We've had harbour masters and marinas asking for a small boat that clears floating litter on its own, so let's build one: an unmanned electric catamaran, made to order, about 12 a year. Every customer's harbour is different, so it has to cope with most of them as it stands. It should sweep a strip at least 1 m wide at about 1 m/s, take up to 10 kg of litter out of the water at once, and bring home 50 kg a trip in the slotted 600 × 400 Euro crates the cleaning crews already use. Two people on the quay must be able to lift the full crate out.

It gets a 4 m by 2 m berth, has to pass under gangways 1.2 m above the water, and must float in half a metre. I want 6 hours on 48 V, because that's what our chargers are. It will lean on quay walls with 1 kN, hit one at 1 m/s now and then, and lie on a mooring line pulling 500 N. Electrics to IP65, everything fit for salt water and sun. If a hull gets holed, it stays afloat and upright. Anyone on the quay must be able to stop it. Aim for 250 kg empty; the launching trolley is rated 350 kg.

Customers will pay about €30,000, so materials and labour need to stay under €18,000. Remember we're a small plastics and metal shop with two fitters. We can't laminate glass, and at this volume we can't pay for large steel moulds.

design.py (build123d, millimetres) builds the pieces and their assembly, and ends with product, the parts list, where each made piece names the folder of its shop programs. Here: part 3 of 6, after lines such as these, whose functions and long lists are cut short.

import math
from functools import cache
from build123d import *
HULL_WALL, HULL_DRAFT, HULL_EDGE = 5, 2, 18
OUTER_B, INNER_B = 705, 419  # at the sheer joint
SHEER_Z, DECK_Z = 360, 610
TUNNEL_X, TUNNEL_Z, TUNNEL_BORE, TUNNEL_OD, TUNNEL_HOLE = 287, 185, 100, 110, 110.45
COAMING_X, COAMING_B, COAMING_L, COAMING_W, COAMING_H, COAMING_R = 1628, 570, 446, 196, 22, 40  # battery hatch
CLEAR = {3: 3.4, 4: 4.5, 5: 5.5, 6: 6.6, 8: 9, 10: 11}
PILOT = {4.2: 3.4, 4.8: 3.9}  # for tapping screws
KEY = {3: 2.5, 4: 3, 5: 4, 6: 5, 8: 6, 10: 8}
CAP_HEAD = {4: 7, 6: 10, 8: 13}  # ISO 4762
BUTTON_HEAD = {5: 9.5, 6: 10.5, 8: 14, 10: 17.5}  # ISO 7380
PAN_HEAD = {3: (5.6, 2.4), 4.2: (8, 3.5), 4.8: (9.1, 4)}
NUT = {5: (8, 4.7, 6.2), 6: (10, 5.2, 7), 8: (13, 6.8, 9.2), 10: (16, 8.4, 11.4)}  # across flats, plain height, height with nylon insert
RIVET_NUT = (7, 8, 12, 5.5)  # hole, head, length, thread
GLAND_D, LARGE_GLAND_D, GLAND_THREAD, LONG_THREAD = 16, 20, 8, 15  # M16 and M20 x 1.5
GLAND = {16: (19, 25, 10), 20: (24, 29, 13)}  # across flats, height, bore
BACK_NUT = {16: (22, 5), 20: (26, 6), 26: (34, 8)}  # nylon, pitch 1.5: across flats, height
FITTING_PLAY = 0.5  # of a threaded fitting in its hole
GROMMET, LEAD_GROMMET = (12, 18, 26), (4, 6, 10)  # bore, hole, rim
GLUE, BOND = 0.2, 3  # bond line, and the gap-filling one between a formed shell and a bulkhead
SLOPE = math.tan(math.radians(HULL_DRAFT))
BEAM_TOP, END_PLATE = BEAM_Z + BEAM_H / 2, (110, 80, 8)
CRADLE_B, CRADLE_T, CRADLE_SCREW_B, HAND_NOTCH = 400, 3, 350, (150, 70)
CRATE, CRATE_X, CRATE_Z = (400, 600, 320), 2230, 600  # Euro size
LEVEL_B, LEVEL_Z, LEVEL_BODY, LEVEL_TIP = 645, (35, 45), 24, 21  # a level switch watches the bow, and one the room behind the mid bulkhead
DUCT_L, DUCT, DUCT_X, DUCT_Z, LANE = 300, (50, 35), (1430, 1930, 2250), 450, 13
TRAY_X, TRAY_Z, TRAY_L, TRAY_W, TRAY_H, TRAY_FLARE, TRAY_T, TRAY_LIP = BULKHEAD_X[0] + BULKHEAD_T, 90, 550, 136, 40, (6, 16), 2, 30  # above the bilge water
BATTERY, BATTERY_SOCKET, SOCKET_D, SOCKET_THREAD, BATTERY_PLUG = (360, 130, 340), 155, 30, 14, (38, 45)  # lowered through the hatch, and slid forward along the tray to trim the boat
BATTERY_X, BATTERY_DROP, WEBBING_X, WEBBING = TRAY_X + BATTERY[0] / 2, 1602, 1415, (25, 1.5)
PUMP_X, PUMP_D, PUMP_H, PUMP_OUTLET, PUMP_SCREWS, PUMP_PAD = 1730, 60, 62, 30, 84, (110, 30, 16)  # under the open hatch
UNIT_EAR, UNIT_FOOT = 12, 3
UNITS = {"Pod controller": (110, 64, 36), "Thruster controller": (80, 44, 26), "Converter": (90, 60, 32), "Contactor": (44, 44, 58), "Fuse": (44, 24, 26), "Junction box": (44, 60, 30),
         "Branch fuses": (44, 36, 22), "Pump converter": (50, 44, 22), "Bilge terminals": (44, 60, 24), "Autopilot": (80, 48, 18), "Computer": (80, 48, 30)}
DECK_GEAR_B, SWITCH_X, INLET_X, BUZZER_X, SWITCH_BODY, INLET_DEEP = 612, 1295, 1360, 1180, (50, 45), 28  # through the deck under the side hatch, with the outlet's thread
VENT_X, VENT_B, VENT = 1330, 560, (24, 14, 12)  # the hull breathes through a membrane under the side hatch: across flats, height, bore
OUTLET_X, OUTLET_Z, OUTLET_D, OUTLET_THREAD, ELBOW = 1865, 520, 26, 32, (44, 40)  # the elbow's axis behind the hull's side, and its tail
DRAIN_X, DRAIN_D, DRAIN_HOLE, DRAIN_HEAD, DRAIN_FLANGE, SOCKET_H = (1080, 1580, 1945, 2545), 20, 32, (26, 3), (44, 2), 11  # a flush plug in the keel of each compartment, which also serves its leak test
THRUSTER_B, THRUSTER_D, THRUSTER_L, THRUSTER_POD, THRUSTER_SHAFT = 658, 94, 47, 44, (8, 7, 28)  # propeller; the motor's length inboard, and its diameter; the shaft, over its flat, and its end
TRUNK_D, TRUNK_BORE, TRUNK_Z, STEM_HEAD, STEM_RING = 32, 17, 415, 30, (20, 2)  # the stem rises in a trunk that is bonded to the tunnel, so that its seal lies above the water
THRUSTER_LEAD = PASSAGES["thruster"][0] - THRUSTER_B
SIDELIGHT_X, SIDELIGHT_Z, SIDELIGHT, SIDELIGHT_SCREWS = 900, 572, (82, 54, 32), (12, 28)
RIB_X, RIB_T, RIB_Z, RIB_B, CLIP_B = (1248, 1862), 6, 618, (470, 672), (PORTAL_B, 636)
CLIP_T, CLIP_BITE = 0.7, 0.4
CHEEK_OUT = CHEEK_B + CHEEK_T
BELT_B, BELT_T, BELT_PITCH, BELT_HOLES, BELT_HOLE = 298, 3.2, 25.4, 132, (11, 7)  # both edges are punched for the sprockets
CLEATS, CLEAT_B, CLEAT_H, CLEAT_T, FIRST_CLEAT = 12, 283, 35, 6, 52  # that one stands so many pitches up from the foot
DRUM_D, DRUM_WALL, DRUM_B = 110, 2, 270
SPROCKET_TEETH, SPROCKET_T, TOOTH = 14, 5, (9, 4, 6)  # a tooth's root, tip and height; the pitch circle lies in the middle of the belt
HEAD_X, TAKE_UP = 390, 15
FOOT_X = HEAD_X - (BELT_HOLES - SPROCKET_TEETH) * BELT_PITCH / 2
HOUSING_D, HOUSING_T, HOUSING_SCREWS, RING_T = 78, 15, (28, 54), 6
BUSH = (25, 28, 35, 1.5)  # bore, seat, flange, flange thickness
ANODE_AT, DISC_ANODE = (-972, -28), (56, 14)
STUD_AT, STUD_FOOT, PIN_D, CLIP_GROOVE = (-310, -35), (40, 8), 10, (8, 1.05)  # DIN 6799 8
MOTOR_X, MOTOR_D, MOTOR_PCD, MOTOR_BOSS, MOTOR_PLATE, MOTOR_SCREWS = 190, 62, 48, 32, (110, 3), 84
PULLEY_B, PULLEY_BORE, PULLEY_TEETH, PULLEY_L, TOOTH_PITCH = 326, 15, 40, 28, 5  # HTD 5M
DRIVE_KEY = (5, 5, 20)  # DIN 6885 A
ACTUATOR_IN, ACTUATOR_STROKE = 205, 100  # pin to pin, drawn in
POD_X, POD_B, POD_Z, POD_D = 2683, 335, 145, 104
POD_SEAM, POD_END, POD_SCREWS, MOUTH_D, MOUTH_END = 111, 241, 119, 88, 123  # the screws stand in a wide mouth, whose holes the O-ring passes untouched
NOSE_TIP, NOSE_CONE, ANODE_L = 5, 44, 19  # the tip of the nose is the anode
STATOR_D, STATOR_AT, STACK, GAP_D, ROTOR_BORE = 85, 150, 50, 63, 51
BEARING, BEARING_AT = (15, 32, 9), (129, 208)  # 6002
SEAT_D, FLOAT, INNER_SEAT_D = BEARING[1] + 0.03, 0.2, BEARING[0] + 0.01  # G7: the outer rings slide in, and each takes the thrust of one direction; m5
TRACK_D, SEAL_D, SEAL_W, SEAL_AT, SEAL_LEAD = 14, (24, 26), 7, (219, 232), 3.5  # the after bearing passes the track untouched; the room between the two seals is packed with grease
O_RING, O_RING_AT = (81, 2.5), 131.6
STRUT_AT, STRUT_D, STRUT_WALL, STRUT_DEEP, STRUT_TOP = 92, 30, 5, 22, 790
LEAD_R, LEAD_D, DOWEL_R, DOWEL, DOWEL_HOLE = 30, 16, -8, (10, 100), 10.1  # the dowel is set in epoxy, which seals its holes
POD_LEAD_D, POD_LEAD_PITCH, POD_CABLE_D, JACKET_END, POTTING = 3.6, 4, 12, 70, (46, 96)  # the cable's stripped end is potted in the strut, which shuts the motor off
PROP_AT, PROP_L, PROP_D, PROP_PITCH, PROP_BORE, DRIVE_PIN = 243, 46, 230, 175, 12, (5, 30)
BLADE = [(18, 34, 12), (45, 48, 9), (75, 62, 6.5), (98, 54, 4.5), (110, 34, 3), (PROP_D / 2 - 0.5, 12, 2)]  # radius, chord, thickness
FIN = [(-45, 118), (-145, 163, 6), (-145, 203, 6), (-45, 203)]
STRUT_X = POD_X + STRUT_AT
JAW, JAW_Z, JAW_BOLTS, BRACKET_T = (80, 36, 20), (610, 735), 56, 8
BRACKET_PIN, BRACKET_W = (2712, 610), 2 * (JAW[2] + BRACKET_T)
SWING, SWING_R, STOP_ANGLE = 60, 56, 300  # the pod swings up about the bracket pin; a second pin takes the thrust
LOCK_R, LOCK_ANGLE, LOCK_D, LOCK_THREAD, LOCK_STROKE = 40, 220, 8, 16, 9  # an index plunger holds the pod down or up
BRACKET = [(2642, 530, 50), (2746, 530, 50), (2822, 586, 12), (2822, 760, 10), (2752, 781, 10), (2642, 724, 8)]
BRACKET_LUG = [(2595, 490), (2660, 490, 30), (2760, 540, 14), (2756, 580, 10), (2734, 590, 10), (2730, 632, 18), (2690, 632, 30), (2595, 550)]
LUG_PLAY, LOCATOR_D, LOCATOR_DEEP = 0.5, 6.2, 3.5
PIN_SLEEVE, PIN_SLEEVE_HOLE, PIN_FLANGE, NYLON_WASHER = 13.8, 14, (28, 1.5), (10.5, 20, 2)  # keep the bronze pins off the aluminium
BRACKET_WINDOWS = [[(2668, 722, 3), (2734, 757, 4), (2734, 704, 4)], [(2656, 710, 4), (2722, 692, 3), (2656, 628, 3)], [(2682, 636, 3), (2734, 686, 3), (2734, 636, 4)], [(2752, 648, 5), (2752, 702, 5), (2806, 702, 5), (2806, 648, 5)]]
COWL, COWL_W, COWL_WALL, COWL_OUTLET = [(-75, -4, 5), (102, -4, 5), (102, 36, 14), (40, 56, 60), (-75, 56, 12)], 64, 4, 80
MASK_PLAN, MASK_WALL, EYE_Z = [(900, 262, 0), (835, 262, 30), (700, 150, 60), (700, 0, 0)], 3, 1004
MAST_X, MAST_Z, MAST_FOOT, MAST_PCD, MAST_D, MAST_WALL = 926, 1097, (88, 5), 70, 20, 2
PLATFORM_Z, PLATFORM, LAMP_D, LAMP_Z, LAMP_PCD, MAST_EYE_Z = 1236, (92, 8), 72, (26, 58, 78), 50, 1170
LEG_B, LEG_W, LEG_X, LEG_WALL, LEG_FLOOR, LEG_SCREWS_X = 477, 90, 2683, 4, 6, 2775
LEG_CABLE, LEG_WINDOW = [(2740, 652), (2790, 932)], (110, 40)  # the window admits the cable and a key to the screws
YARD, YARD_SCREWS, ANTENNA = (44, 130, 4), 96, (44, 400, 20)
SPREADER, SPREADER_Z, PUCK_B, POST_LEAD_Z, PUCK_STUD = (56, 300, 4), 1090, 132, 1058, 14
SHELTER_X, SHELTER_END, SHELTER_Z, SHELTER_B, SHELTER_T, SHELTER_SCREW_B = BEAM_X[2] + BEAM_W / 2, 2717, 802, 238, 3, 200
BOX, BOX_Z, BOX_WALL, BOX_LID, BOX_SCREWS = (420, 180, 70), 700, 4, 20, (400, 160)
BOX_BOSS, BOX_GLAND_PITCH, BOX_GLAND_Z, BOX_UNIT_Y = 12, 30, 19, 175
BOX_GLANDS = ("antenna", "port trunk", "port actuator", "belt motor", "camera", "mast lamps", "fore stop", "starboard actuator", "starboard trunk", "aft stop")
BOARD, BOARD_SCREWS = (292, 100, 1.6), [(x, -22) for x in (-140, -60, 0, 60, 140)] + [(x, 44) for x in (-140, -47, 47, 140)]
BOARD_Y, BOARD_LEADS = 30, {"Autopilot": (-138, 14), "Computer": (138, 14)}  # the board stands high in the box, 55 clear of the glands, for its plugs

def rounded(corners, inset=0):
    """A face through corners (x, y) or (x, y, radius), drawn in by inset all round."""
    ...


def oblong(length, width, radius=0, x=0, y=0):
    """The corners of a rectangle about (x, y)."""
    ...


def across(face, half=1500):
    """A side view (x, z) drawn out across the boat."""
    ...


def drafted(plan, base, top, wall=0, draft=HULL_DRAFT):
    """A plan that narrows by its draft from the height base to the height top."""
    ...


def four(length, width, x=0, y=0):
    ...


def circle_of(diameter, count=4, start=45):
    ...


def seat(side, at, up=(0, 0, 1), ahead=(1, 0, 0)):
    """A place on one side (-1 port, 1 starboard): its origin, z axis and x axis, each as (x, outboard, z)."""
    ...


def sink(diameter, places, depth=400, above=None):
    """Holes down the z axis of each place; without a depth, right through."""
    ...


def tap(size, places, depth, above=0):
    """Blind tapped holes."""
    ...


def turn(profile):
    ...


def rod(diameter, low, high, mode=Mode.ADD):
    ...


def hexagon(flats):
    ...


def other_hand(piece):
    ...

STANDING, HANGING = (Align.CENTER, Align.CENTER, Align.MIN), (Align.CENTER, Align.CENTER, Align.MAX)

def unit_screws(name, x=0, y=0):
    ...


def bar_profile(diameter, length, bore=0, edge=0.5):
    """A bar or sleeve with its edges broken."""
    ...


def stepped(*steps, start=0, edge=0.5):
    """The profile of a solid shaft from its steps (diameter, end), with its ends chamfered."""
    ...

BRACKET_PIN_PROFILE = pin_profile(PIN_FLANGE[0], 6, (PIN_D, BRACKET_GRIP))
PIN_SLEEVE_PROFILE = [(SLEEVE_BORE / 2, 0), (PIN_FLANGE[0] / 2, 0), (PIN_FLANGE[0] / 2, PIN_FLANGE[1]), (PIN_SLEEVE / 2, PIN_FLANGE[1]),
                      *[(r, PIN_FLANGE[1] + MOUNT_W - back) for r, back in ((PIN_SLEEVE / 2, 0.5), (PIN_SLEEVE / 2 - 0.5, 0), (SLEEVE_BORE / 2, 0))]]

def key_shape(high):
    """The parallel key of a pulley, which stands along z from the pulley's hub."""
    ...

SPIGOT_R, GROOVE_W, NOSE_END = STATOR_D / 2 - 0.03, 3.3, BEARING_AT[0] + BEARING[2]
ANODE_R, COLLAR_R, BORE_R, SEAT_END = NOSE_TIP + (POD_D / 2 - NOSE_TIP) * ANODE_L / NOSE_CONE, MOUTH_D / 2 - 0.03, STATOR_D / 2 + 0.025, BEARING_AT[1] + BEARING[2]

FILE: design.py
NOSE = [(0, ANODE_L), (ANODE_R, ANODE_L), (POD_D / 2, NOSE_CONE, 80), (POD_D / 2, POD_SEAM), (COLLAR_R, POD_SEAM), (COLLAR_R, MOUTH_END - 0.5), (COLLAR_R - 0.5, MOUTH_END), (SPIGOT_R, MOUTH_END),
        *[(r, O_RING_AT + k * GROOVE_W / 2) for r, k in ((SPIGOT_R, -1), (O_RING[0] / 2, -1), (O_RING[0] / 2, 1), (SPIGOT_R, 1))],
        (SPIGOT_R, NOSE_END - 1), (SPIGOT_R - 1, NOSE_END), (SEAT_D / 2 + 0.5, NOSE_END), (SEAT_D / 2, NOSE_END - 0.5), (SEAT_D / 2, BEARING_AT[0] - FLOAT), (12.5, BEARING_AT[0] - FLOAT), (12.5, BEARING_AT[0] - 4), (0, BEARING_AT[0] - 4)]
SEAL_BORES = [p for d, low, high in ((SEAL_D[1], SEAL_AT[1], POD_END), (SEAL_D[0], *SEAL_AT)) for p in ((d / 2 + 0.4, high), (d / 2, high - 1.5), (d / 2, low))]  # each with a lead-in of 15 degrees, DIN 3760
POD_HOUSING = [(MOUTH_D / 2 + 0.5, POD_SEAM), (POD_D / 2, POD_SEAM), (POD_D / 2, 207, 20), (30, 232), (30, POD_END), *SEAL_BORES, (11, SEAL_AT[0]), (11, SEAT_END),
               (SEAT_D / 2, SEAT_END), (SEAT_D / 2, BEARING_AT[1] + 0.5), (SEAT_D / 2 + 0.5, BEARING_AT[1]), (STATOR_D / 2 - 1.2, BEARING_AT[1]), (STATOR_D / 2 - 1.2, STATOR_AT + STACK), (BORE_R, STATOR_AT + STACK),
               (BORE_R, MOUTH_END + 5), (MOUTH_D / 2, MOUTH_END), (MOUTH_D / 2, POD_SEAM + 0.5)]
HUB_AT, HUB_END, SHAFT_END = STATOR_AT - 5, STATOR_AT + STACK + 2, PROP_AT + PROP_L + 16
ROTOR_HUB = [(10.5, HUB_AT), (28, HUB_AT), (28, STATOR_AT - 2), (ROTOR_BORE / 2 - 0.02, STATOR_AT - 2), (ROTOR_BORE / 2 - 0.02, HUB_END - 1), (ROTOR_BORE / 2 - 1, HUB_END), (10, HUB_END), (10, HUB_AT + 0.5)]


def shaft_profile(stock=0):
    """stock: what is left on the after bearing's seat and the seals' track, to be ground. Cones lead the lips onto the track, and the bearing onto its seat."""
    track, cone = PROP_AT - SEAL_LEAD, SEAT_END + 0.5
    steps = stepped((INNER_SEAT_D, NOSE_END), (20, HUB_AT - 4), (24, HUB_AT), (20.06, BEARING_AT[1]), (INNER_SEAT_D + 2 * stock, cone), (TRACK_D + 2 * stock, track),
                    (PROP_BORE, PROP_AT + PROP_L - 4), (7.7, PROP_AT + PROP_L), (10, SHAFT_END), start=BEARING_AT[0], edge=1)
    sloped = {(TRACK_D / 2 + stock, cone): SEAL_AT[0], (PROP_BORE / 2, track): PROP_AT}
    return [(r, sloped.get((r, z), z)) for r, z in steps]


def pod_screws(radius):
    return [Rot(0, 0, 45 + 90 * k) * Pos(radius, 0, POD_SCREWS) * Rot(0, 90, 0) for k in range(4)]


def make_pod_nose():
    with BuildPart() as nose:
        turn(NOSE)
        sink(STRUT_D + 0.5, [Pos(POD_D / 2, 0, STRUT_AT) * Rot(0, 90, 0)], POD_D / 2 + STRUT_DEEP)
        with Locations(Pos(-STRUT_DEEP, 0, STRUT_AT) * Rot(0, -90, 0)):
            Cone((STRUT_D + 0.5) / 2, 0, 0.3 * (STRUT_D + 0.5), align=STANDING, mode=Mode.SUBTRACT)  # the drill's point
        sink(LEAD_D, [(LEAD_R, 0, NOSE_END)], NOSE_END - STRUT_AT)
        sink(DOWEL_HOLE, [Pos(DOWEL_R, 0, STRUT_AT) * Rot(90, 0, 0)])
        tap(5, pod_screws(COLLAR_R), 11)
        tap(6, [Pos(0, 0, ANODE_L) * Rot(180, 0, 0)], 16)
    return nose.part


def make_pod_housing():
    with BuildPart() as housing:
        turn(POD_HOUSING)
        with Locations(*pod_screws(POD_D / 2)):
            Cone(CLEAR[5] / 2, 6, 6 - CLEAR[5] / 2, align=HANGING, mode=Mode.SUBTRACT)
        sink(CLEAR[5], pod_screws(POD_D / 2), 12)
    return housing.part


def drive_pin_place():
    return Pos(0, 0, PROP_AT + 6) * Rot(90, 0, 0)


def make_pod_shaft():
    with BuildPart() as shaft:
        turn(shaft_profile())
        sink(DRIVE_PIN[0], [drive_pin_place()])
    return shaft.part


def make_rotor_hub():
    with BuildPart() as hub:
        turn(ROTOR_HUB)
    return hub.part


def blade(rows, pitch, z):
    """One blade along -x, through sections (radius, chord, thickness)."""
    sections = [Plane((-r, 0, z), x_dir=(0, -2 * math.pi * r, pitch), z_dir=(-1, 0, 0)) * Wire([Edge.make_ellipse(chord / 2, thick / 2)]) for r, chord, thick in rows]
    return Solid.make_loft(sections)


@cache
def make_right_propeller():
    end, bore = PROP_AT + PROP_L, PROP_BORE / 2 + 0.15
    with BuildPart() as propeller:
        turn([(bore, PROP_AT), (32, PROP_AT), (32, PROP_AT - 6), (35, PROP_AT - 6), (35, PROP_AT + 2), (27, PROP_AT + 14, 20), (22, end, 4), (bore, end)])  # its skirt keeps line off the seal
        with PolarLocations(0, 3):
            add(blade(BLADE, PROP_PITCH, PROP_AT + 25))
        with Locations((0, 0, PROP_AT)):
            Box(DRIVE_PIN[0] + 0.2, DRIVE_PIN[1] + 2, 6 + DRIVE_PIN[0] / 2, align=STANDING, mode=Mode.SUBTRACT)
    return propeller.part


def make_left_propeller():
    return other_hand(make_right_propeller())


def make_pod_fin():
    with BuildPart() as fin:
        add(across(rounded(FIN), 5))
        fillet([e for e in fin.edges() if abs(e.center().Y) > 4 and e.center().X < FIN[0][0] - 1], 4)
        add(Solid.make_cylinder(POD_D / 2 + 4, FIN[-1][1] - FIN[0][1], Plane((0, 0, FIN[0][1]), x_dir=(-math.sqrt(3), 1, 0), z_dir=(0, 0, 1)), 60))  # saddle
        sink(POD_D + GLUE, [(0, 0)])
    return fin.part


def make_strut():
    """z is the height above the pod's axis."""
    with BuildPart() as strut:
        rod(STRUT_D, -STRUT_DEEP, STRUT_TOP - POD_Z)
        sink(STRUT_D - 2 * STRUT_WALL, [(0, 0, 300)])
        sink(LEAD_D, [Pos(STRUT_D / 2, 0, LEAD_R) * Rot(0, 90, 0)], STRUT_D / 2)
        sink(DOWEL_HOLE, [Pos(0, 0, DOWEL_R) * Rot(90, 0, 0)])
        sink(LOCATOR_D, [seat(k, (0, STRUT_D / 2, JAW_Z[1] - POD_Z), (0, 1, 0)) for k in (-1, 1)], LOCATOR_DEEP)  # blind; the tips of two screws clock the pod and set its depth
    return strut.part


def make_strut_potting():
    with BuildPart() as potting:
        rod(STRUT_D - 2 * STRUT_WALL, *POTTING)
        rod(POD_CABLE_D, JACKET_END, POTTING[1], Mode.SUBTRACT)
        sink(POD_LEAD_D, four(POD_LEAD_PITCH, POD_LEAD_PITCH))
    return potting.part


def make_strut_clamp():
    with BuildPart() as clamp:
        extrude(rounded(oblong(JAW[0], 2 * JAW[2], 5)), JAW[1] / 2, both=True)
        sink(STRUT_D + 0.1, [(0, 0)])
        Box(JAW[0], 2, JAW[1], align=(Align.MIN, Align.CENTER, Align.CENTER), mode=Mode.SUBTRACT)  # slit
        sink(CLEAR[8], [Pos(k * JAW_BOLTS / 2, 0) * Rot(90, 0, 0) for k in (-1, 1)])
        sink(CLEAR[6], [Rot(90, 0, 0)])
    return clamp.part


def round_pin(angle, radius=SWING_R):
    """A point of the side view on a circle about the bracket pin."""
    return BRACKET_PIN[0] + radius * math.cos(math.radians(angle)), BRACKET_PIN[1] + radius * math.sin(math.radians(angle))

def make_pod_bracket():
    with BuildPart() as bracket:
        with BuildSketch():
            add(rounded(BRACKET))
            for window in BRACKET_WINDOWS:
                add(rounded(window), mode=Mode.SUBTRACT)
            SlotArc(Edge.make_three_point_arc(*[round_pin(STOP_ANGLE - k * SWING / 2) for k in range(3)]), PIN_SLEEVE + 0.3, mode=Mode.SUBTRACT)
        extrude(amount=BRACKET_T)
        sink(CLEAR[8], [(STRUT_X + k * JAW_BOLTS / 2, z) for z in JAW_Z for k in (-1, 1)])
        sink(6, [(STRUT_X, JAW_Z[1])])
        sink(PIN_SLEEVE_HOLE, [BRACKET_PIN])
        sink(LOCK_D + 0.5, [round_pin(LOCK_ANGLE - angle, LOCK_R) for angle in (0, SWING)])
    return bracket.part


def make_bracket_lug():
    with BuildPart() as lug:
        extrude(rounded(BRACKET_LUG), BRACKET_T)
        sink(PIN_SLEEVE_HOLE, [BRACKET_PIN, round_pin(STOP_ANGLE)])
        sink(LOCK_THREAD, [round_pin(LOCK_ANGLE, LOCK_R)])
    return lug.part


def make_bracket_pin():
    with BuildPart() as pin:
        turn(BRACKET_PIN_PROFILE)
    return pin.part


def make_pin_sleeve():
    with BuildPart() as sleeve:
        turn(PIN_SLEEVE_PROFILE)
    return sleeve.part


def cowl_gland():
    return Pos(COWL_OUTLET, 0, COWL[0][1]) * Rot(180, 0, 0)


def make_strut_cowl():
    with BuildPart() as cowl:
        add(across(rounded(COWL), COWL_W / 2))
        fillet([e for f in cowl.faces().filter_by(Plane.XZ) for e in f.edges()], 4)
        add(across(rounded(COWL, COWL_WALL), COWL_W / 2 - COWL_WALL), mode=Mode.SUBTRACT)
        rod(STRUT_D + 10, -24, 3)
        rod(STRUT_D + 2 * GLUE, -24, 0, Mode.SUBTRACT)
        rod(STRUT_D - 2 * STRUT_WALL, 0, 3, Mode.SUBTRACT)
        sink(GROMMET[1], [cowl_gland()], COWL_WALL)
    return cowl.part


def make_control_board():
    with BuildPart() as board:
        extrude(rounded(oblong(*BOARD[:2], 3)), BOARD[2])
        sink(3.2, BOARD_SCREWS)
    return board.part


# ---- bought parts


def shank(size, length):
    turn([(0, 0), (size / 2, 0), (size / 2, 0.6 - length), (size / 2 - 0.6, -length), (0, -length)])


def make_cap_screw(size, length):
    with BuildPart() as screw:
        shank(size, length)
        turn([(0, 0), (CAP_HEAD[size] / 2, 0), (CAP_HEAD[size] / 2, 0.9 * size), (CAP_HEAD[size] / 2 - 0.1 * size, size), (0, size)])
        extrude(Pos(0, 0, size) * hexagon(KEY[size]), -0.55 * size, mode=Mode.SUBTRACT)
    return screw.part


def make_hex_screw(size, length):
    with BuildPart() as screw:
        shank(size, length)
        extrude(hexagon(NUT[size][0]), 0.64 * size)
    return screw.part


def make_button_screw(size, length):
    r, height = BUTTON_HEAD[size] / 2, 0.55 * size
    with BuildPart() as screw:
        shank(size, length)
        turn([(0, 0), (r, 0), (r, 0.25 * height), (0.6 * r, height, 0.4 * size), (0, height)])
        extrude(Pos(0, 0, height) * hexagon({5: 3, 6: 4, 8: 5, 10: 6}[size]), -0.6 * height, mode=Mode.SUBTRACT)
    return screw.part


def make_countersunk_screw(size, length):
    with BuildPart() as screw:
        shank(size, length)
        Cone(size / 2, 1.12 * size, 0.62 * size, align=HANGING)
        extrude(hexagon(3), -2.5, mode=Mode.SUBTRACT)
    return screw.part


def make_pan_screw(size, length):
    """ISO 7045, or a tapping screw."""
    head, height = PAN_HEAD[size]
    tip = [(size / 2, 0.8 * size - length), (0.4, -length)] if size in PILOT else [(size / 2, -length)]
    with BuildPart() as screw:
        turn([(0, height), (head / 2, height, 0.6 * height), (head / 2, 0), (size / 2, 0), *tip, (0, -length)])
        with Locations((0, 0, height)), PolarLocations(0, 2, 0, 180):
            Box(head / 2, size / 5, height, mode=Mode.SUBTRACT)
    return screw.part


def make_nut(size, locking=False):
    flats, plain, tall = NUT[size]
    with BuildPart() as nut:
        extrude(hexagon(flats), plain)
        if locking:
            rod(flats - 0.6, plain, tall)
        sink(size, [(0, 0)])
    return nut.part


def make_ring(bore, outside, height):
    with BuildPart() as ring:
        rod(outside, 0, height)
        sink(bore, [(0, 0)])
    return ring.part


def make_dowel(size, length):
    with BuildPart() as dowel:
        turn(bar_profile(size, length, edge=size / 10))
    return dowel.part


def make_e_clip():
    with BuildPart() as clip:
        add(make_ring(CLIP_GROOVE[0], 16, 1))
        extrude(rounded([(0, -3.3), (9, -4.5), (9, 4.5), (0, 3.3)]), 1, mode=Mode.SUBTRACT)
    return clip.part


def make_rivet_nut():
    hole, head, length, thread = RIVET_NUT
    with BuildPart() as nut:  # without the collar that setting throws up behind the wall
        turn([(2.8, 0), (head / 2, 0), (hole / 2, (hole - head) / 2), (hole / 2, -length), (2.5, -length), (2.5, thread - length), (2.8, thread - length)])
    return nut.part


def make_back_nut(size):
    with BuildPart() as nut:
        extrude(hexagon(BACK_NUT[size][0]), BACK_NUT[size][1])
        sink(size, [(0, 0)])
    return nut.part


def make_gland(size, thread):
    flats, height, bore = GLAND[size]
    with BuildPart() as gland:
        turn([(bore / 2, -thread), (size / 2, -thread), (size / 2, 0), (0.4 * flats, 0), (0.4 * flats, 5.5), (flats / 2 + 1.1, 5.5), (flats / 2 + 1.1, height - 6), (0.4 * flats, height), (bore / 2, height)])
        extrude(hexagon(flats), 3.5)
        sink(bore, [(0, 0)])
    return gland.part


def make_grommet():
    bore, seat, rim = (d / 2 for d in GROMMET)
    with BuildPart() as grommet:
        turn([(bore, -7), (seat - 0.8, -7), (seat + 0.2, -4), (seat + 0.2, 0), (rim, 0), (rim, 4, 2), (bore + 3, 4), (bore + 1.5, 22), (bore, 22)])
    return grommet.part


def make_lead_grommet():
    bore, seat, rim = (d / 2 for d in LEAD_GROMMET)
    with BuildPart() as grommet:
        turn([(bore, -3), (seat - 0.4, -3), (seat + 0.1, -2), (seat + 0.1, 0), (rim, 0), (rim, 2, 1), (bore, 2)])
    return grommet.part


def make_skin_fitting():
    with BuildPart() as fitting:
        turn([(8, 4), (20, 4, 3), (20, 0), (OUTLET_D / 2, 0), (OUTLET_D / 2, -OUTLET_THREAD), (8, -OUTLET_THREAD)])
    return fitting.part


def make_hose_elbow():
    """In the skin fitting's frame; its tail points along x."""
    axis, tail = ELBOW
    with BuildPart() as elbow:
        turn([(0, 12 - OUTLET_THREAD), (16, 12 - OUTLET_THREAD), (16, -OUTLET_THREAD - 3), (12, -OUTLET_THREAD - 5), (12, -axis - 12, 8), (0, -axis - 12)])
        with Locations(Pos(0, 0, -axis) * Rot(0, 90, 0)):
            Cylinder(9.5, tail, align=STANDING)
            Cylinder(7.5, tail, align=STANDING, mode=Mode.SUBTRACT)
        rod(OUTLET_D, -OUTLET_THREAD, 0, Mode.SUBTRACT)
        rod(16, -axis - 8, 0, Mode.SUBTRACT)
    return elbow.part


def make_drain_plug():
    """z = 0 is the outside of the keel."""
    with BuildPart() as plug:
        rod(DRAIN_HEAD[0], -DRAIN_HEAD[1], 0)
        rod(DRAIN_D, -SOCKET_H, 0)
        extrude(hexagon(8), -6, mode=Mode.SUBTRACT)
    return plug.part


def make_drain_socket():
    with BuildPart() as socket:
        rod(DRAIN_HOLE - 2 * GLUE, -SOCKET_H, 0)
        rod(DRAIN_FLANGE[0], -HULL_WALL - DRAIN_FLANGE[1], -HULL_WALL)
        sink(DRAIN_D, [(0, 0)])
        rod(DRAIN_HEAD[0] + FITTING_PLAY, -DRAIN_HEAD[1], 0, Mode.SUBTRACT)
    return socket.part


def make_level_switch():
    """Optical; z = 0 is its sealing face, on the dry side of the bulkhead."""
    with BuildPart() as switch:
        turn([(0, -LEVEL_TIP), (6, -LONG_THREAD), (GLAND_D / 2, -LONG_THREAD), (GLAND_D / 2, 0), (7, 0), (7, LEVEL_BODY, 3), (0, LEVEL_BODY)])
        extrude(hexagon(22), 7)
    return switch.part


def make_hull_vent():
    """z = 0 is its sealing face. The membrane closes the bore, under a cap with four side ports."""
    flats, height, bore = VENT
    with BuildPart() as vent:
        turn([(0, -LONG_THREAD), (LARGE_GLAND_D / 2, -LONG_THREAD), (LARGE_GLAND_D / 2, 0), (flats / 2 - 1, 0), (flats / 2 - 1, height, 2), (0, height)])
        extrude(hexagon(flats), height / 2)
        rod(bore, -LONG_THREAD, height / 2, Mode.SUBTRACT)
        sink(3, [Pos(0, 0, height - 4) * Rot(0, 0, angle) * Rot(90, 0, 0) for angle in (0, 90)])
    return vent.part


def make_hatch_cover():
    plan = oblong(COAMING_L, COAMING_W, COAMING_R)
    with BuildPart() as cover:
        extrude(Pos(0, 0, 7) * rounded(plan, -3), COAMING_H - 3)
        fillet(cover.faces().sort_by(Axis.Z)[-1].edges(), 3)
        add(drafted(plan, -20, COAMING_H, 0.7), mode=Mode.SUBTRACT)  # it stretches over the coaming
    return cover.part


def make_spring_clip():
    """Its screw stands at the origin, its jaws beside it."""
    with BuildPart() as clip:
        extrude(rounded(oblong(38, 12, 0, 11)), 1)
        for k in (-1, 1):
            face = [(5, 1), (RIB_T / 2 - CLIP_BITE, 16), (RIB_T / 2 - CLIP_BITE, 20), (5.5, 30)]
            jaw = [(k * y, z) for y, z in face + [(y + CLIP_T, z) for y, z in face[::-1]]]
            extrude(Plane.YZ.offset(10) * rounded(jaw), 20)
        sink(CLEAR[4], [(0, 0)])
    return clip.part


def make_battery():
    length, width, height = BATTERY
    with BuildPart() as battery:
        Box(*BATTERY, align=STANDING)
        fillet(battery.edges(), 6)
        with Locations((0, 0, height)), GridLocations(length / 2, 0, 2, 1):  # two sunk grips
            Box(70, width - 30, 40, align=HANGING, mode=Mode.SUBTRACT)
            Box(20, width - 30, 12, align=HANGING)
        with Locations((BATTERY_SOCKET, 0, height)):
            Cylinder(SOCKET_D / 2, SOCKET_THREAD, align=STANDING)
    return battery.part


def make_battery_plug():
    """Its contacts, key and loose collar are drawn as one."""
    diameter, height = BATTERY_PLUG
    with BuildPart() as plug:
        turn([(SOCKET_D / 2, 2), (diameter / 2, 2), (diameter / 2, 22, 2), (SOCKET_D / 2, 22), (SOCKET_D / 2, height, 2), (0, height), (0, SOCKET_THREAD), (SOCKET_D / 2, SOCKET_THREAD)])
    return plug.part


def make_battery_strap():
    """Webbing round tray and battery; z = 0 is under the tray."""
    (width, thickness), top = WEBBING, TRAY_T + BATTERY[2]
    side = [(TRAY_W / 2 + TRAY_T + 0.5, 0, 2), (TRAY_W / 2 + TRAY_T + TRAY_FLARE[0] + 0.1, TRAY_H, 1), (BATTERY[1] / 2, top, 6)]
    loop = side + [(-y, z, r) for y, z, r in side[::-1]]
    with BuildPart() as strap:
        extrude(Plane.YZ * rounded(loop, -thickness), width / 2, both=True)
        extrude(Plane.YZ * rounded(loop), width / 2, both=True, mode=Mode.SUBTRACT)
        with Locations((0, 0, top + thickness)):
            Box(width + 8, 45, 12, align=STANDING)  # buckle
    return strap.part


def make_bilge_pump():
    with BuildPart() as pump:
        extrude(rounded(oblong(40, PUMP_SCREWS + 16, 10)), 4)
        rod(PUMP_D, 0, PUMP_H)
        fillet(pump.faces().sort_by(Axis.Z)[-1].edges(), 6)
        with Locations(Pos(PUMP_D / 2, 0, PUMP_OUTLET) * Rot(0, 90, 0)):
            Cylinder(9.5, 10)
        sink(CLEAR[5], [(0, k * PUMP_SCREWS / 2) for k in (-1, 1)])
    return pump.part


def make_unit(name):
    """A potted electric unit with two ears."""
    length, width, height = UNITS[name]
    with BuildPart() as unit:
        extrude(rounded(oblong(length + 2 * UNIT_EAR, min(width, 30), 5)), UNIT_FOOT)
        extrude(rounded(oblong(length, width, width / 2 - 1 if name == "Contactor" else 4)), height)
        chamfer(unit.faces().sort_by(Axis.Z)[-1].edges(), 1.5)
        sink(CLEAR[4], unit_screws(name))
    return unit.part


SWITCH_NECK = BACK_NUT[OUTLET_D][1] + 4


def make_main_switch():
    """z = 0 is the top of the deck."""
    (diameter, depth), neck = SWITCH_BODY, OUTLET_D / 2
    with BuildPart() as switch:
        turn([(0, -HULL_WALL - depth), (diameter / 2, -HULL_WALL - depth, 3), (diameter / 2, -HULL_WALL), (neck, -HULL_WALL), (neck, SWITCH_NECK), (6.1, SWITCH_NECK), (6.1, 0), (0, 0)])
    return switch.part


def make_switch_knob():
    with BuildPart() as knob:
        turn([(0, 0), (6, 0), (6, SWITCH_NECK + 1), (12, SWITCH_NECK + 1), (12, SWITCH_NECK + 6), (0, SWITCH_NECK + 6)])
        extrude(Pos(0, 0, SWITCH_NECK + 6) * rounded(oblong(8, 23, 3)), 20)
    return knob.part


def make_deck_fitting(cap, height):
    """The charge socket under its cap, or the buzzer."""
    with BuildPart() as fitting:
        turn([(0, -INLET_DEEP), (OUTLET_D / 2 - 2, -INLET_DEEP), (OUTLET_D / 2 - 2, -18), (OUTLET_D / 2, -18), (OUTLET_D / 2, 0), (19, 0), (19, 3), (cap / 2, 3), (cap / 2, height, 3), (0, height)])
    return fitting.part


def make_charge_socket():
    return make_deck_fitting(32, 20)


def make_bilge_buzzer():
    return make_deck_fitting(36, 14)


def make_plunger_body():
    with BuildPart() as body:
        rod(LOCK_THREAD, -BRACKET_T, 0)
        extrude(hexagon(19), 14)
        sink(LOCK_D + 0.1, [(0, 0)])
    return body.part


def make_plunger_pin():
    """Its spring lies in the body and is not drawn."""
    tip = -2 * BRACKET_T - LUG_PLAY
    with BuildPart() as pin:
        turn([(0, tip), (LOCK_D / 2 - 0.8, tip), (LOCK_D / 2, tip + 0.8), (LOCK_D / 2, 14), (8, 14), (8, 25), (15.5, 30, 2), (15.5, 36, 3), (0, 36)])
    return pin.part


THRUSTER_BOSS, THRUSTER_THREAD, STEM_L = Pos(0, TUNNEL_BORE / 2, THRUSTER_LEAD) * Rot(-90, 0, 0), 12, TRUNK_Z - TUNNEL_Z - TUNNEL_BORE / 2 + 10
THRUSTER_HUB = (7, THRUSTER_SHAFT[2] + 3)  # its face, and the seat of its screw


def make_thruster_body():
    """Without its propeller it slides along the tunnel's floor, 27 clear of the crown, with its cable fed ahead through the trunk."""
    with BuildPart() as body:
        with Locations(THRUSTER_BOSS):  # the stem screws into the leg, and draws the saddle against the tunnel
            Cylinder(11, TUNNEL_BORE / 2, align=HANGING)
            Box(28, 44, 6, align=HANGING)
        rod(TUNNEL_BORE - 0.05, -2 * THRUSTER_L, THRUSTER_L, Mode.INTERSECT)
        turn([(0, -THRUSTER_L), (THRUSTER_POD / 2, -THRUSTER_L, 18), (THRUSTER_POD / 2, THRUSTER_HUB[0] - 1), (0, THRUSTER_HUB[0] - 1)])
        sink(GLAND_D, [THRUSTER_BOSS], THRUSTER_THREAD)
        rod(THRUSTER_SHAFT[0] + 0.1, -10, THRUSTER_HUB[0], Mode.SUBTRACT)
    return body.part


def make_thruster_stem():
    """Carries the cable up from the thruster; z = 0 is the top of the trunk. Its head is a gland, which a spanner turns from the service port."""
    flats, _, bore = GLAND[GLAND_D]
    with BuildPart() as stem:
        rod(GLAND_D, -STEM_L, 0)
        rod(TRUNK_D - 2, 0, 5)
        extrude(hexagon(flats), STEM_HEAD)
        add(make_ring(STEM_RING[0], STEM_RING[0] + 2.8 * STEM_RING[1], 0.75 * STEM_RING[1]), mode=Mode.SUBTRACT)
        sink(bore, [(0, 0)])
    return stem.part


def thruster_flat(play=0):
    """The section of the shaft's end."""
    diameter, over_flat, _ = THRUSTER_SHAFT
    return Face(Wire.make_circle(diameter / 2 + play)) & rounded(oblong(2 * diameter, 2 * diameter, 0, over_flat - 1.5 * diameter + play))


def make_thruster_shaft():
    with BuildPart() as shaft:
        rod(THRUSTER_SHAFT[0], -10, THRUSTER_HUB[0])
        extrude(thruster_flat(), THRUSTER_SHAFT[2])
        sink(4, [(0, 0, THRUSTER_SHAFT[2])], 15)
    return shaft.part


def make_thruster_rotor():
    face, floor = THRUSTER_HUB
    with BuildPart() as rotor:
        turn([(0, face), (20, face), (20, 26, 6), (8, 40, 6), (0, 40)])
        with PolarLocations(0, 3):
            add(blade([(15, 20, 4), (32, 32, 3), (43, 24, 2), (THRUSTER_D / 2, 10, 1.4)], 80, 19))
        extrude(thruster_flat(0.03), THRUSTER_SHAFT[2], mode=Mode.SUBTRACT)
        sink(CLEAR[4], [(0, 0)])
        rod(CAP_HEAD[4] + 1, floor, 40, Mode.SUBTRACT)
    return rotor.part


def make_sidelight_housing():
    length, height, depth = SIDELIGHT
    with BuildPart() as housing:
        extrude(rounded([(-length / 2, -height / 2, 20), (length / 2, 6 - height / 2, 16), (length / 2, height / 2 - 6, 16), (-length / 2, height / 2, 20)]), depth)
        fillet(housing.faces().sort_by(Axis.Z)[-1].edges(), 12)
        with Locations((-length / 2, 0, 8)):
            Box(64, height - 18, depth, align=STANDING, mode=Mode.SUBTRACT)
        sink(CLEAR[4], [(x, 0) for x in SIDELIGHT_SCREWS])
        sink(9, [(x, 0, depth) for x in SIDELIGHT_SCREWS], depth - 6)
    return housing.part


def make_sidelight_lens():
    length, height, depth = SIDELIGHT
    with BuildPart() as lens:
        add(across(rounded([(1 - length / 2, 8), (32 - length / 2, 8), (32 - length / 2, depth), (1 - length / 2, depth, 20)]), height / 2 - 9))
    return lens.part


def make_lamp_base():
    with BuildPart() as base:
        turn([(0, 0), (LAMP_D / 2, 0), (LAMP_D / 2, LAMP_Z[0], 5), (0, LAMP_Z[0])])
        sink(4, [Pos(x, y) * Rot(180, 0, 0) for x, y in circle_of(LAMP_PCD, 3, 0)], 12)
    return base.part


def make_lamp_lens():
    with BuildPart() as lens:
        rod(LAMP_D - 10, *LAMP_Z[:2])
    return lens.part


def make_lamp_cap():
    with BuildPart() as cap:
        turn([(0, LAMP_Z[1]), (LAMP_D / 2, LAMP_Z[1], 3), (LAMP_D / 2, LAMP_Z[2], 8), (0, LAMP_Z[2])])
    return cap.part


def make_masthead_light():
    with BuildPart() as light:
        rod(MAST_D + 8, -14, 14)
        with Locations(Rot(0, -90, 0)):
            add(Solid.revolve(Plane.XZ * rounded([(0, 0), (8, 0), (8, 20), (19, 24, 5), (19, 70, 6), (0, 70)]), 360, Axis.Z))
        sink(MAST_D, [(0, 0)])
    return light.part


def make_camera():
    with BuildPart() as camera:
        with Locations((0, 0, -MASK_WALL)):
            Box(36, 26, 24, align=HANGING)
        rod(19.6, -MASK_WALL, 0)
    return camera.part


def make_compass_antenna():
    with BuildPart() as antenna:
        Box(*ANTENNA, align=STANDING)
        fillet(antenna.edges().filter_by(Axis.Z), 16)
        fillet(antenna.faces().sort_by(Axis.Z)[-1].edges(), 7)
        sink(5, [Pos(0, k * YARD_SCREWS / 2) * Rot(180, 0, 0) for k in (-1, 1)], 12)
    return antenna.part


def make_puck_antenna():
    with BuildPart() as puck:
        turn([(0, -PUCK_STUD), (4, -PUCK_STUD), (4, 0), (17, 0), (17, 22, 8), (0, 22)])
    return puck.part


def make_crate():
    length, width, height = CRATE
    collar = CRATE_Z - BEAM_TOP - CRADLE_T
    plan = oblong(length, width, 34)
    with BuildPart() as crate:
        add(drafted(plan, 0, -height, 10.5))
        extrude(rounded(plan), -collar)
        add(drafted(plan, 0, 4 - height, 14), mode=Mode.SUBTRACT)
        extrude(Pos(0, 0, -6) * rounded(plan, -1).cut(rounded(plan, 11)), 12 - collar, mode=Mode.SUBTRACT)
        with BuildSketch(Plane.XZ):
            with Locations((0, -82)):
                RectangleRounded(130, 36, 8)  # hand holes
            with Locations((-120, -92), (120, -92)), GridLocations(24, 0, 3, 1):
                Rectangle(10, 60)
            with Locations((0, -215)), GridLocations(24, 82, 13, 2):
                Rectangle(10, 68)
        extrude(amount=width, both=True, mode=Mode.SUBTRACT)
        with BuildSketch(Plane.YZ), Locations((0, -185)), GridLocations(26, 112, 19, 2):
            Rectangle(10, 98)
        extrude(amount=length, both=True, mode=Mode.SUBTRACT)
        with BuildSketch(Plane.XY.offset(-height)), GridLocations(150, 26, 2, 19):
            Rectangle(130, 10)
        extrude(amount=4, mode=Mode.SUBTRACT)
    return crate.part


def make_conveyor_belt():
    """Its mesh is drawn closed."""
    run, r = HEAD_X - FOOT_X, DRUM_D / 2

    def on_belt(pitches):
        back, s = divmod(pitches % BELT_HOLES * BELT_PITCH, BELT_HOLES * BELT_PITCH / 2)
        return Pos((HEAD_X + FOOT_X) / 2, 0, 0) * Rot(0, 180 * back, 0) * Pos(min(s, run) - run / 2, 0, 0) * Rot(0, max(s - run, 0) / BELT_PITCH * 360 / SPROCKET_TEETH, 0) * Pos(0, 0, r)

    with BuildPart() as belt:
        with BuildSketch(Plane.XZ):
            with Locations(((HEAD_X + FOOT_X) / 2, 0)):
                SlotCenterToCenter(run, DRUM_D + 2 * BELT_T)
                SlotCenterToCenter(run, DRUM_D, mode=Mode.SUBTRACT)
        extrude(amount=BELT_B, both=True)
        with Locations(*[on_belt(FIRST_CLEAT + 0.5 + k * BELT_HOLES / CLEATS) * Pos(0, 0, 1) for k in range(CLEATS)]):
            Box(CLEAT_T, 2 * CLEAT_B, CLEAT_H + BELT_T - 1, align=STANDING)
        with Locations(*[on_belt(k) * Pos(0, side * (DRUM_B + SPROCKET_T / 2)) for k in range(BELT_HOLES) for side in (-1, 1)]):
            Box(*BELT_HOLE, 3 * BELT_T, mode=Mode.SUBTRACT)
    return belt.part


def make_bush():
    """z = 0 is under the flange."""
    bore, outside, flange, thickness = BUSH[0], BUSH[1] + 0.08, *BUSH[2:]  # sold oversize for an H7 seat
    with BuildPart() as bush:
        turn([(bore / 2, thickness), (flange / 2, thickness), (flange / 2, 0), (outside / 2, 0), (outside / 2, -HOUSING_T), (bore / 2, -HOUSING_T)])
    return bush.part


PITCH_R = PULLEY_TEETH * TOOTH_PITCH / (2 * math.pi)


def make_pulley():
    tip = PITCH_R - 0.57
    with BuildPart() as pulley:
        with BuildSketch(Plane.XY.offset(9.5)):
            Circle(tip)
            with PolarLocations(tip, PULLEY_TEETH):
                SlotOverall(4.4, 3.4, mode=Mode.SUBTRACT)
        extrude(amount=17)
        rod(40, 0, 8)
        for z in (8, PULLEY_L - 1.5):
            rod(70, z, z + 1.5)
        sink(PULLEY_BORE, [(0, 0)])
        Box(PULLEY_BORE / 2 + 2.3, DRIVE_KEY[0], PULLEY_L, align=(Align.MIN, Align.CENTER, Align.MIN), mode=Mode.SUBTRACT)
        sink(5, [Pos(0, 20, 4) * Rot(-90, 0, 0)], 14)
    return pulley.part


def make_set_screw(size, length):
    with BuildPart() as screw:
        shank(size, length)
        extrude(hexagon(size / 2), -0.6 * size, mode=Mode.SUBTRACT)
    return screw.part


def make_drive_key():
    with BuildPart() as key:
        add(key_shape(DRIVE_KEY[1]))
    return key.part


def make_timing_belt():
    run, half = HEAD_X - MOTOR_X, HEAD_X - MOTOR_X + math.pi * PITCH_R

    def point(s, out):
        back, s = divmod(s, half)
        turn, hand = max(s - run, 0) / PITCH_R, 1 - 2 * back
        return hand * (min(s, run) - run / 2 + (PITCH_R + out) * math.sin(turn)), hand * (PITCH_R + out) * math.cos(turn)

    tooth = [(-1.7, -0.55), (-1, -2.3), (1, -2.3), (1.7, -0.55)]
    with BuildPart() as belt:
        with BuildSketch():
            SlotCenterToCenter(run, 2 * PITCH_R + 2.4)
            Polygon(*[point((k + 0.5) * TOOTH_PITCH + s, out) for k in range(round(2 * half / TOOTH_PITCH)) for s, out in tooth][::-1], align=None, mode=Mode.SUBTRACT)
        extrude(amount=7.5, both=True)
    return belt.part


def make_gear_motor():
    with BuildPart() as motor:
        turn([(0, -160), (MOTOR_D / 2 - 3, -160, 3), (MOTOR_D / 2 - 3, -64), (MOTOR_D / 2, -64), (MOTOR_D / 2, 0), (MOTOR_BOSS / 2, 0), (MOTOR_BOSS / 2, 4), (0, 4)])
        sink(PULLEY_BORE + 0.1, [(0, 0, 4)], 24)
        sink(5, circle_of(MOTOR_PCD), 12)
    return motor.part


def make_gear_motor_shaft():
    with BuildPart() as shaft:
        turn(stepped((PULLEY_BORE - 0.02, PULLEY_B + PULLEY_L - CHEEK_OUT), start=-20))
        add(key_shape(6).translate((0, 0, PULLEY_B - CHEEK_OUT)), mode=Mode.SUBTRACT)
    return shaft.part


def make_actuator_housing():
    """The rear pin lies along y at the origin, the rod points along z, the motor lies at -x."""
    with BuildPart() as housing:
        extrude(Pos(0, 0, 14) * rounded(oblong(82, 44, 21.9, -19)), 30)
        add(across(rounded([(-10, 14), (-10, -10, 10), (10, -10, 10), (10, 14)]), 10))
        rod(33, 44, ACTUATOR_IN - 32)
        rod(36, ACTUATOR_IN - 32, ACTUATOR_IN - 18)
        with Locations((-38, 0, 44)):
            Cylinder(17, 58, align=STANDING)
            Cylinder(5, 70, align=STANDING)  # cable outlet
        sink(20.2, [(0, 0, ACTUATOR_IN)], ACTUATOR_IN - 44)
        sink(PIN_D + 0.2, [Rot(90, 0, 0)])
    return housing.part


def make_actuator_rod():
    with BuildPart() as ram:
        turn(stepped((20, 10), start=44 - ACTUATOR_IN, edge=1.5))
        sink(PIN_D + 0.2, [Rot(90, 0, 0)])
    return ram.part


def make_stator():
    with BuildPart() as stator:
        add(make_ring(GAP_D, STATOR_D, STACK))
        with PolarLocations(GAP_D / 2, 18):
            Box(2.4, 1.2, STACK, align=STANDING, mode=Mode.SUBTRACT)
    return stator.part


def make_windings():
    with BuildPart() as windings:
        for low, high in ((-5.5, 0), (STACK, STACK + 5.5)):
            turn([(GAP_D / 2 + 1.3, low, 1.5), (STATOR_D / 2 - 2.2, low, 1.5), (STATOR_D / 2 - 2.2, high), (GAP_D / 2 + 1.3, high)] if low < 0 else [(GAP_D / 2 + 1.3, low), (STATOR_D / 2 - 2.2, low), (STATOR_D / 2 - 2.2, high, 1.5), (GAP_D / 2 + 1.3, high, 1.5)])
    return windings.part


def make_hall_board():
    with BuildPart() as board:
        add(make_ring(GAP_D + 1, STATOR_D - 6, 2.5).translate((0, 0, -8)))
        split(bisect_by=Plane.YZ)
    return board.part


def make_rotor():
    with BuildPart() as rotor:
        add(make_ring(ROTOR_BORE, GAP_D - 1.2, STACK + 4).translate((0, 0, -2)))
        with PolarLocations(GAP_D / 2 - 0.6, 20):
            Box(5, 0.5, 3 * STACK, mode=Mode.SUBTRACT)  # between the magnets
    return rotor.part


def make_inner_ring():
    return make_ring(BEARING[0], 20.4, BEARING[2])


def make_outer_ring():
    with BuildPart() as ring:
        turn([(10.25, 0.3), (13.3, 0.3), (13.3, 0), (BEARING[1] / 2, 0), (BEARING[1] / 2, BEARING[2]), (13.3, BEARING[2]), (13.3, BEARING[2] - 0.3), (10.25, BEARING[2] - 0.3)])
    return ring.part


def make_shaft_seal(diameter):
    r, outer, width = TRACK_D / 2, diameter / 2 + 0.1, SEAL_W  # sold oversize for its bore
    with BuildPart() as seal:
        turn([(r + 1.5, 0), (outer - 0.4, 0), (outer, 0.7), (outer, width), (outer - 1.5, width), (outer - 1.5, 2), (r + 2.2, 2), (r + 2.4, width - 0.4), (r + 1.5, width - 0.4), (r, 5)])
    return seal.part


def make_o_ring(bore, cord):
    with BuildPart() as ring:
        Torus((bore + cord) / 2, cord / 2)
    return ring.part


def make_anode():
    with BuildPart() as anode:
        turn([(0, 0), (NOSE_TIP, 0), (ANODE_R, ANODE_L), (0, ANODE_L)])
        sink(CLEAR[6], [(0, 0)])
        rod(CAP_HEAD[6] + 1, 0, ANODE_L - 12, Mode.SUBTRACT)
    return anode.part


def make_disc_anode():
    diameter, height = DISC_ANODE
    with BuildPart() as anode:
        turn([(0, 0), (diameter / 2, 0), (diameter / 2 - 4, height, 6), (0, height)])
        sink(CLEAR[6], [(0, 0)])
    return anode.part


def box_gland(what):
    return Pos((BOX_GLANDS.index(what) - (len(BOX_GLANDS) - 1) / 2) * BOX_GLAND_PITCH, -BOX[1] / 2, BOX_GLAND_Z) * Rot(90, 0, 0)


def box_glands(size):
    return [box_gland(what) for what in BOX_GLANDS if size == (LARGE_GLAND_D if "trunk" in what else GLAND_D)]


def board_screws():
    return [(x, BOARD_Y + y) for x, y in BOARD_SCREWS]


def box_unit_screws():
    return [(k * BOX_UNIT_Y, BOARD_Y + x) for k in (-1, 1) for x, _ in unit_screws("Autopilot")]


def make_control_box():
    plan = oblong(*BOX[:2], 10)
    with BuildPart() as box:
        extrude(rounded(plan), BOX[2])
        extrude(Pos(0, 0, BOX_WALL) * rounded(plan, BOX_WALL), BOX[2], mode=Mode.SUBTRACT)
        with Locations(*four(*BOX_SCREWS)):
            Cylinder(8, BOX[2], align=STANDING)
        with Locations(*board_screws(), *box_unit_screws()):
            Cylinder(4.5, BOX_BOSS, align=STANDING)
        sink(5, [Pos(x, y) * Rot(180, 0, 0) for x, y in four(*BOX_SCREWS)], 12)
        sink(4, [(x, y, BOX[2]) for x, y in four(*BOX_SCREWS)], 12)
        sink(3, [(x, y, BOX_BOSS) for x, y in board_screws()], 8)
        sink(4, [(x, y, BOX_BOSS) for x, y in box_unit_screws()], 8)
        for size in GLAND:
            sink(size, box_glands(size), BOX_WALL)
    return box.part


def make_box_lid():
    plan = oblong(*BOX[:2], 10)
    with BuildPart() as lid:
        extrude(rounded(plan), BOX_LID)
        extrude(rounded(plan, BOX_WALL), BOX_LID - BOX_WALL, mode=Mode.SUBTRACT)
        with Locations(*four(*BOX_SCREWS)):
            Cylinder(8, BOX_LID, align=STANDING)
        sink(CLEAR[4], four(*BOX_SCREWS))
        sink(8, [(x, y, BOX_LID) for x, y in four(*BOX_SCREWS)], BOX_LID - 8)
    return lid.part


def make_stop_body():
    with BuildPart() as body:
        turn([(0, -13), (11, -13), (11, 0), (14.75, 0), (14.75, 11, 1.2), (9.2, 11), (9.2, 5), (0, 5)])
    return body.part


def make_stop_head():
    with BuildPart() as head:
        turn([(0, 10), (9.1, 10), (9.1, 20), (20, 20, 1.5), (20, 39, 9.5), (0, 39)])
    return head.part


def make_stop_nut():
    with BuildPart() as nut:
        rod(29, -8, -2)
        sink(2.9, circle_of(29, 12, 0))
        sink(22, [(0, 0)])
    return nut.part


def make_stop_contacts():
    with BuildPart() as contacts:
        with Locations((0, 0, -13)):
            Box(29.5, 29.5, 6, align=HANGING)
            Box(20, 38, 34, align=HANGING)
    return contacts.part


if __name__ == "__main__":
    places, joins, joints, loops, drives, cables, bodies = {}, [], [], [], [], [], {"frame": []}
    UP, DOWN, FLIP, HERE = [0, 0, 1], [0, 0, -1], Rot(180, 0, 0), Location()
    SIDES = {-1: "Port", 1: "Starboard"}

    def put(name, *spots):
        """Notes where copies of a piece stand, and gives their names."""
        first = len(places.setdefault(name, []))
        places[name] += spots
        return [f"{name}-{first + k + 1}" for k in range(len(spots))]

    def point(at, *local):
        return [round(v, 3) for v in (at * Pos(*local)).position]

    def heading(at, axis=UP):
        return [round(v, 6) + 0.0 for v in (at * Pos(*axis)).position - at.position]

    def fit(copies, travel, axis=UP, then=None):
        """Steps that bring copies in along an axis of their own; then: the move that takes them further out."""
        ways = {}
        for copy in copies:
            name, number = copy.rsplit("-", 1)
            ways.setdefault(tuple(heading(places[name][int(number) - 1], axis)), []).append(copy)
        return [{"put": group, "path": [[travel * v for v in way], then]} if then else bring(group, way, travel) for way, group in ways.items()]

    def bring(copies, way, travel):
        return {"put": copies, "from": list(way), "travel": travel}

    def group(name, first, *steps):
        return {"group": name, "steps": [{"put": first}, *[s for step in steps for s in (step if isinstance(step, list) else [step])]]}

    def join(copies, others, kind):
        joins.extend([copy, other, kind] for copy, other in zip(copies, others * (len(copies) // len(others))))

    def screws(name, spots, then=None):
        return fit(put(name, *spots), float(name.split("x")[-1]) + 3, then=then)

    def hinge(name, on, copies, at, axis, **more):
        bodies[name] = copies
        joints.append({"name": name, "type": "hinge", "on": on, "moves": name, "at": at, "axis": axis, **more})

    def cable(d, *corners, finish="black rubber"):
        """A cable through corners, each a point on the frame or (body, point), with bends of over three diameters."""
        carriers, spots = zip(*[(c[0], Vector(c[1])) if isinstance(c, tuple) else ("frame", Vector(c)) for c in corners])
        through = []
        for k, spot in enumerate(spots):
            come = (spots[max(k, 1)] - spots[max(k, 1) - 1]).normalized()
            go = (spots[k + 1] - spot).normalized() if k + 1 < len(spots) else come
            leg = 3.3 * d * (go - come).length / (go + come).length
            through += [[carriers[k], [round(v, 2) for v in at], [round(v, 4) for v in way]] for at, way in ([(spot - come * leg, come), (spot + go * leg, go)] if leg > 0.5 else [(spot, go)])]
        cables.append({"d": d, "finish": finish, "through": through})

    BOX_AT = Plane((SHELTER_X + SHELTER_T, 0, BOX_Z), x_dir=(0, 1, 0), z_dir=(1, 0, 0)).location

    def from_box(what, z):
        """The first corners of a cable that leaves the board through its gland and drops to the height z."""
        gland = BOX_AT * box_gland(what)
        return point(gland, 0, 0, (BOARD[1] - BOX[1]) / 2 - BOARD_Y - 2), point(gland, 0, 0, BOX_Z - BOX[1] / 2 - z)

    def lane(side, x, column, row):
        """A point on one of the six lanes through the ducts along the channel."""
        return [x, side * (INNER_B + (DUCT_Z - SHEER_Z) * SLOPE - (DUCT[1] - column * LANE) / 2), DUCT_Z + row * LANE]

    def box_to_duct(what, side, x, column, row, dip=0):
        """The corners of a cable from its plug on the board, through its gland and the ducts, forward to x."""
        start = from_box(what, DUCT_Z + (row - dip) * LANE)
        return *start, lane(side, start[1][0], column, row - dip), lane(side, DUCT_X[-1] + DUCT_L + 15, column, row), lane(side, x, column, row)

    def box_to_leg(what, side):
        """The corners of a cable from the board, under the pod's bracket, into an arch leg."""
        x, z = LEG_CABLE[0]
        start = from_box(what, 500)
        return *start, [x - 30, start[1][1], 500], [x - 30, side * 399, 500], [x, side * 399, z], [x, side * LEG_B, z]

    def through_wall(name, nut, spots, wall, then=None):
        """Steps that fit threaded fittings from outside and their back nuts from inside."""
        return fit(put(name, *spots), 35) + fit(put(nut, *[p * Pos(0, 0, -wall) * FLIP for p in spots]), 30, then=then)

    def rivet_nuts(spots, sheet, at):
        nuts = put("Rivet nut", *[at * p for p in spots]) if spots else []
        join(nuts, sheet, "crimp")
        return fit(nuts, 15)

    # ---- hulls. All that carries the beams is bonded into the upturned topside, in the open, where it can be clamped. The bottom then closes over
    # the bulkheads with a gap-filling bond line, and meets no face across the boat.
    order, bottom, topside, tray = [], {}, {}, {}
    STRAPS, BULKHEADS = ("Short sheer strap", "Sheer strap", "Long sheer strap"), ("Fore bulkhead", "Ring frame", "Mid bulkhead", "Aft bulkhead")
    UPPER_BONDS, LOWER_BONDS = ("Fore upper bond",) * 2 + ("Aft upper bond",) * 2, ("Fore lower bond",) * 2 + ("Mid lower bond", "Aft lower bond")
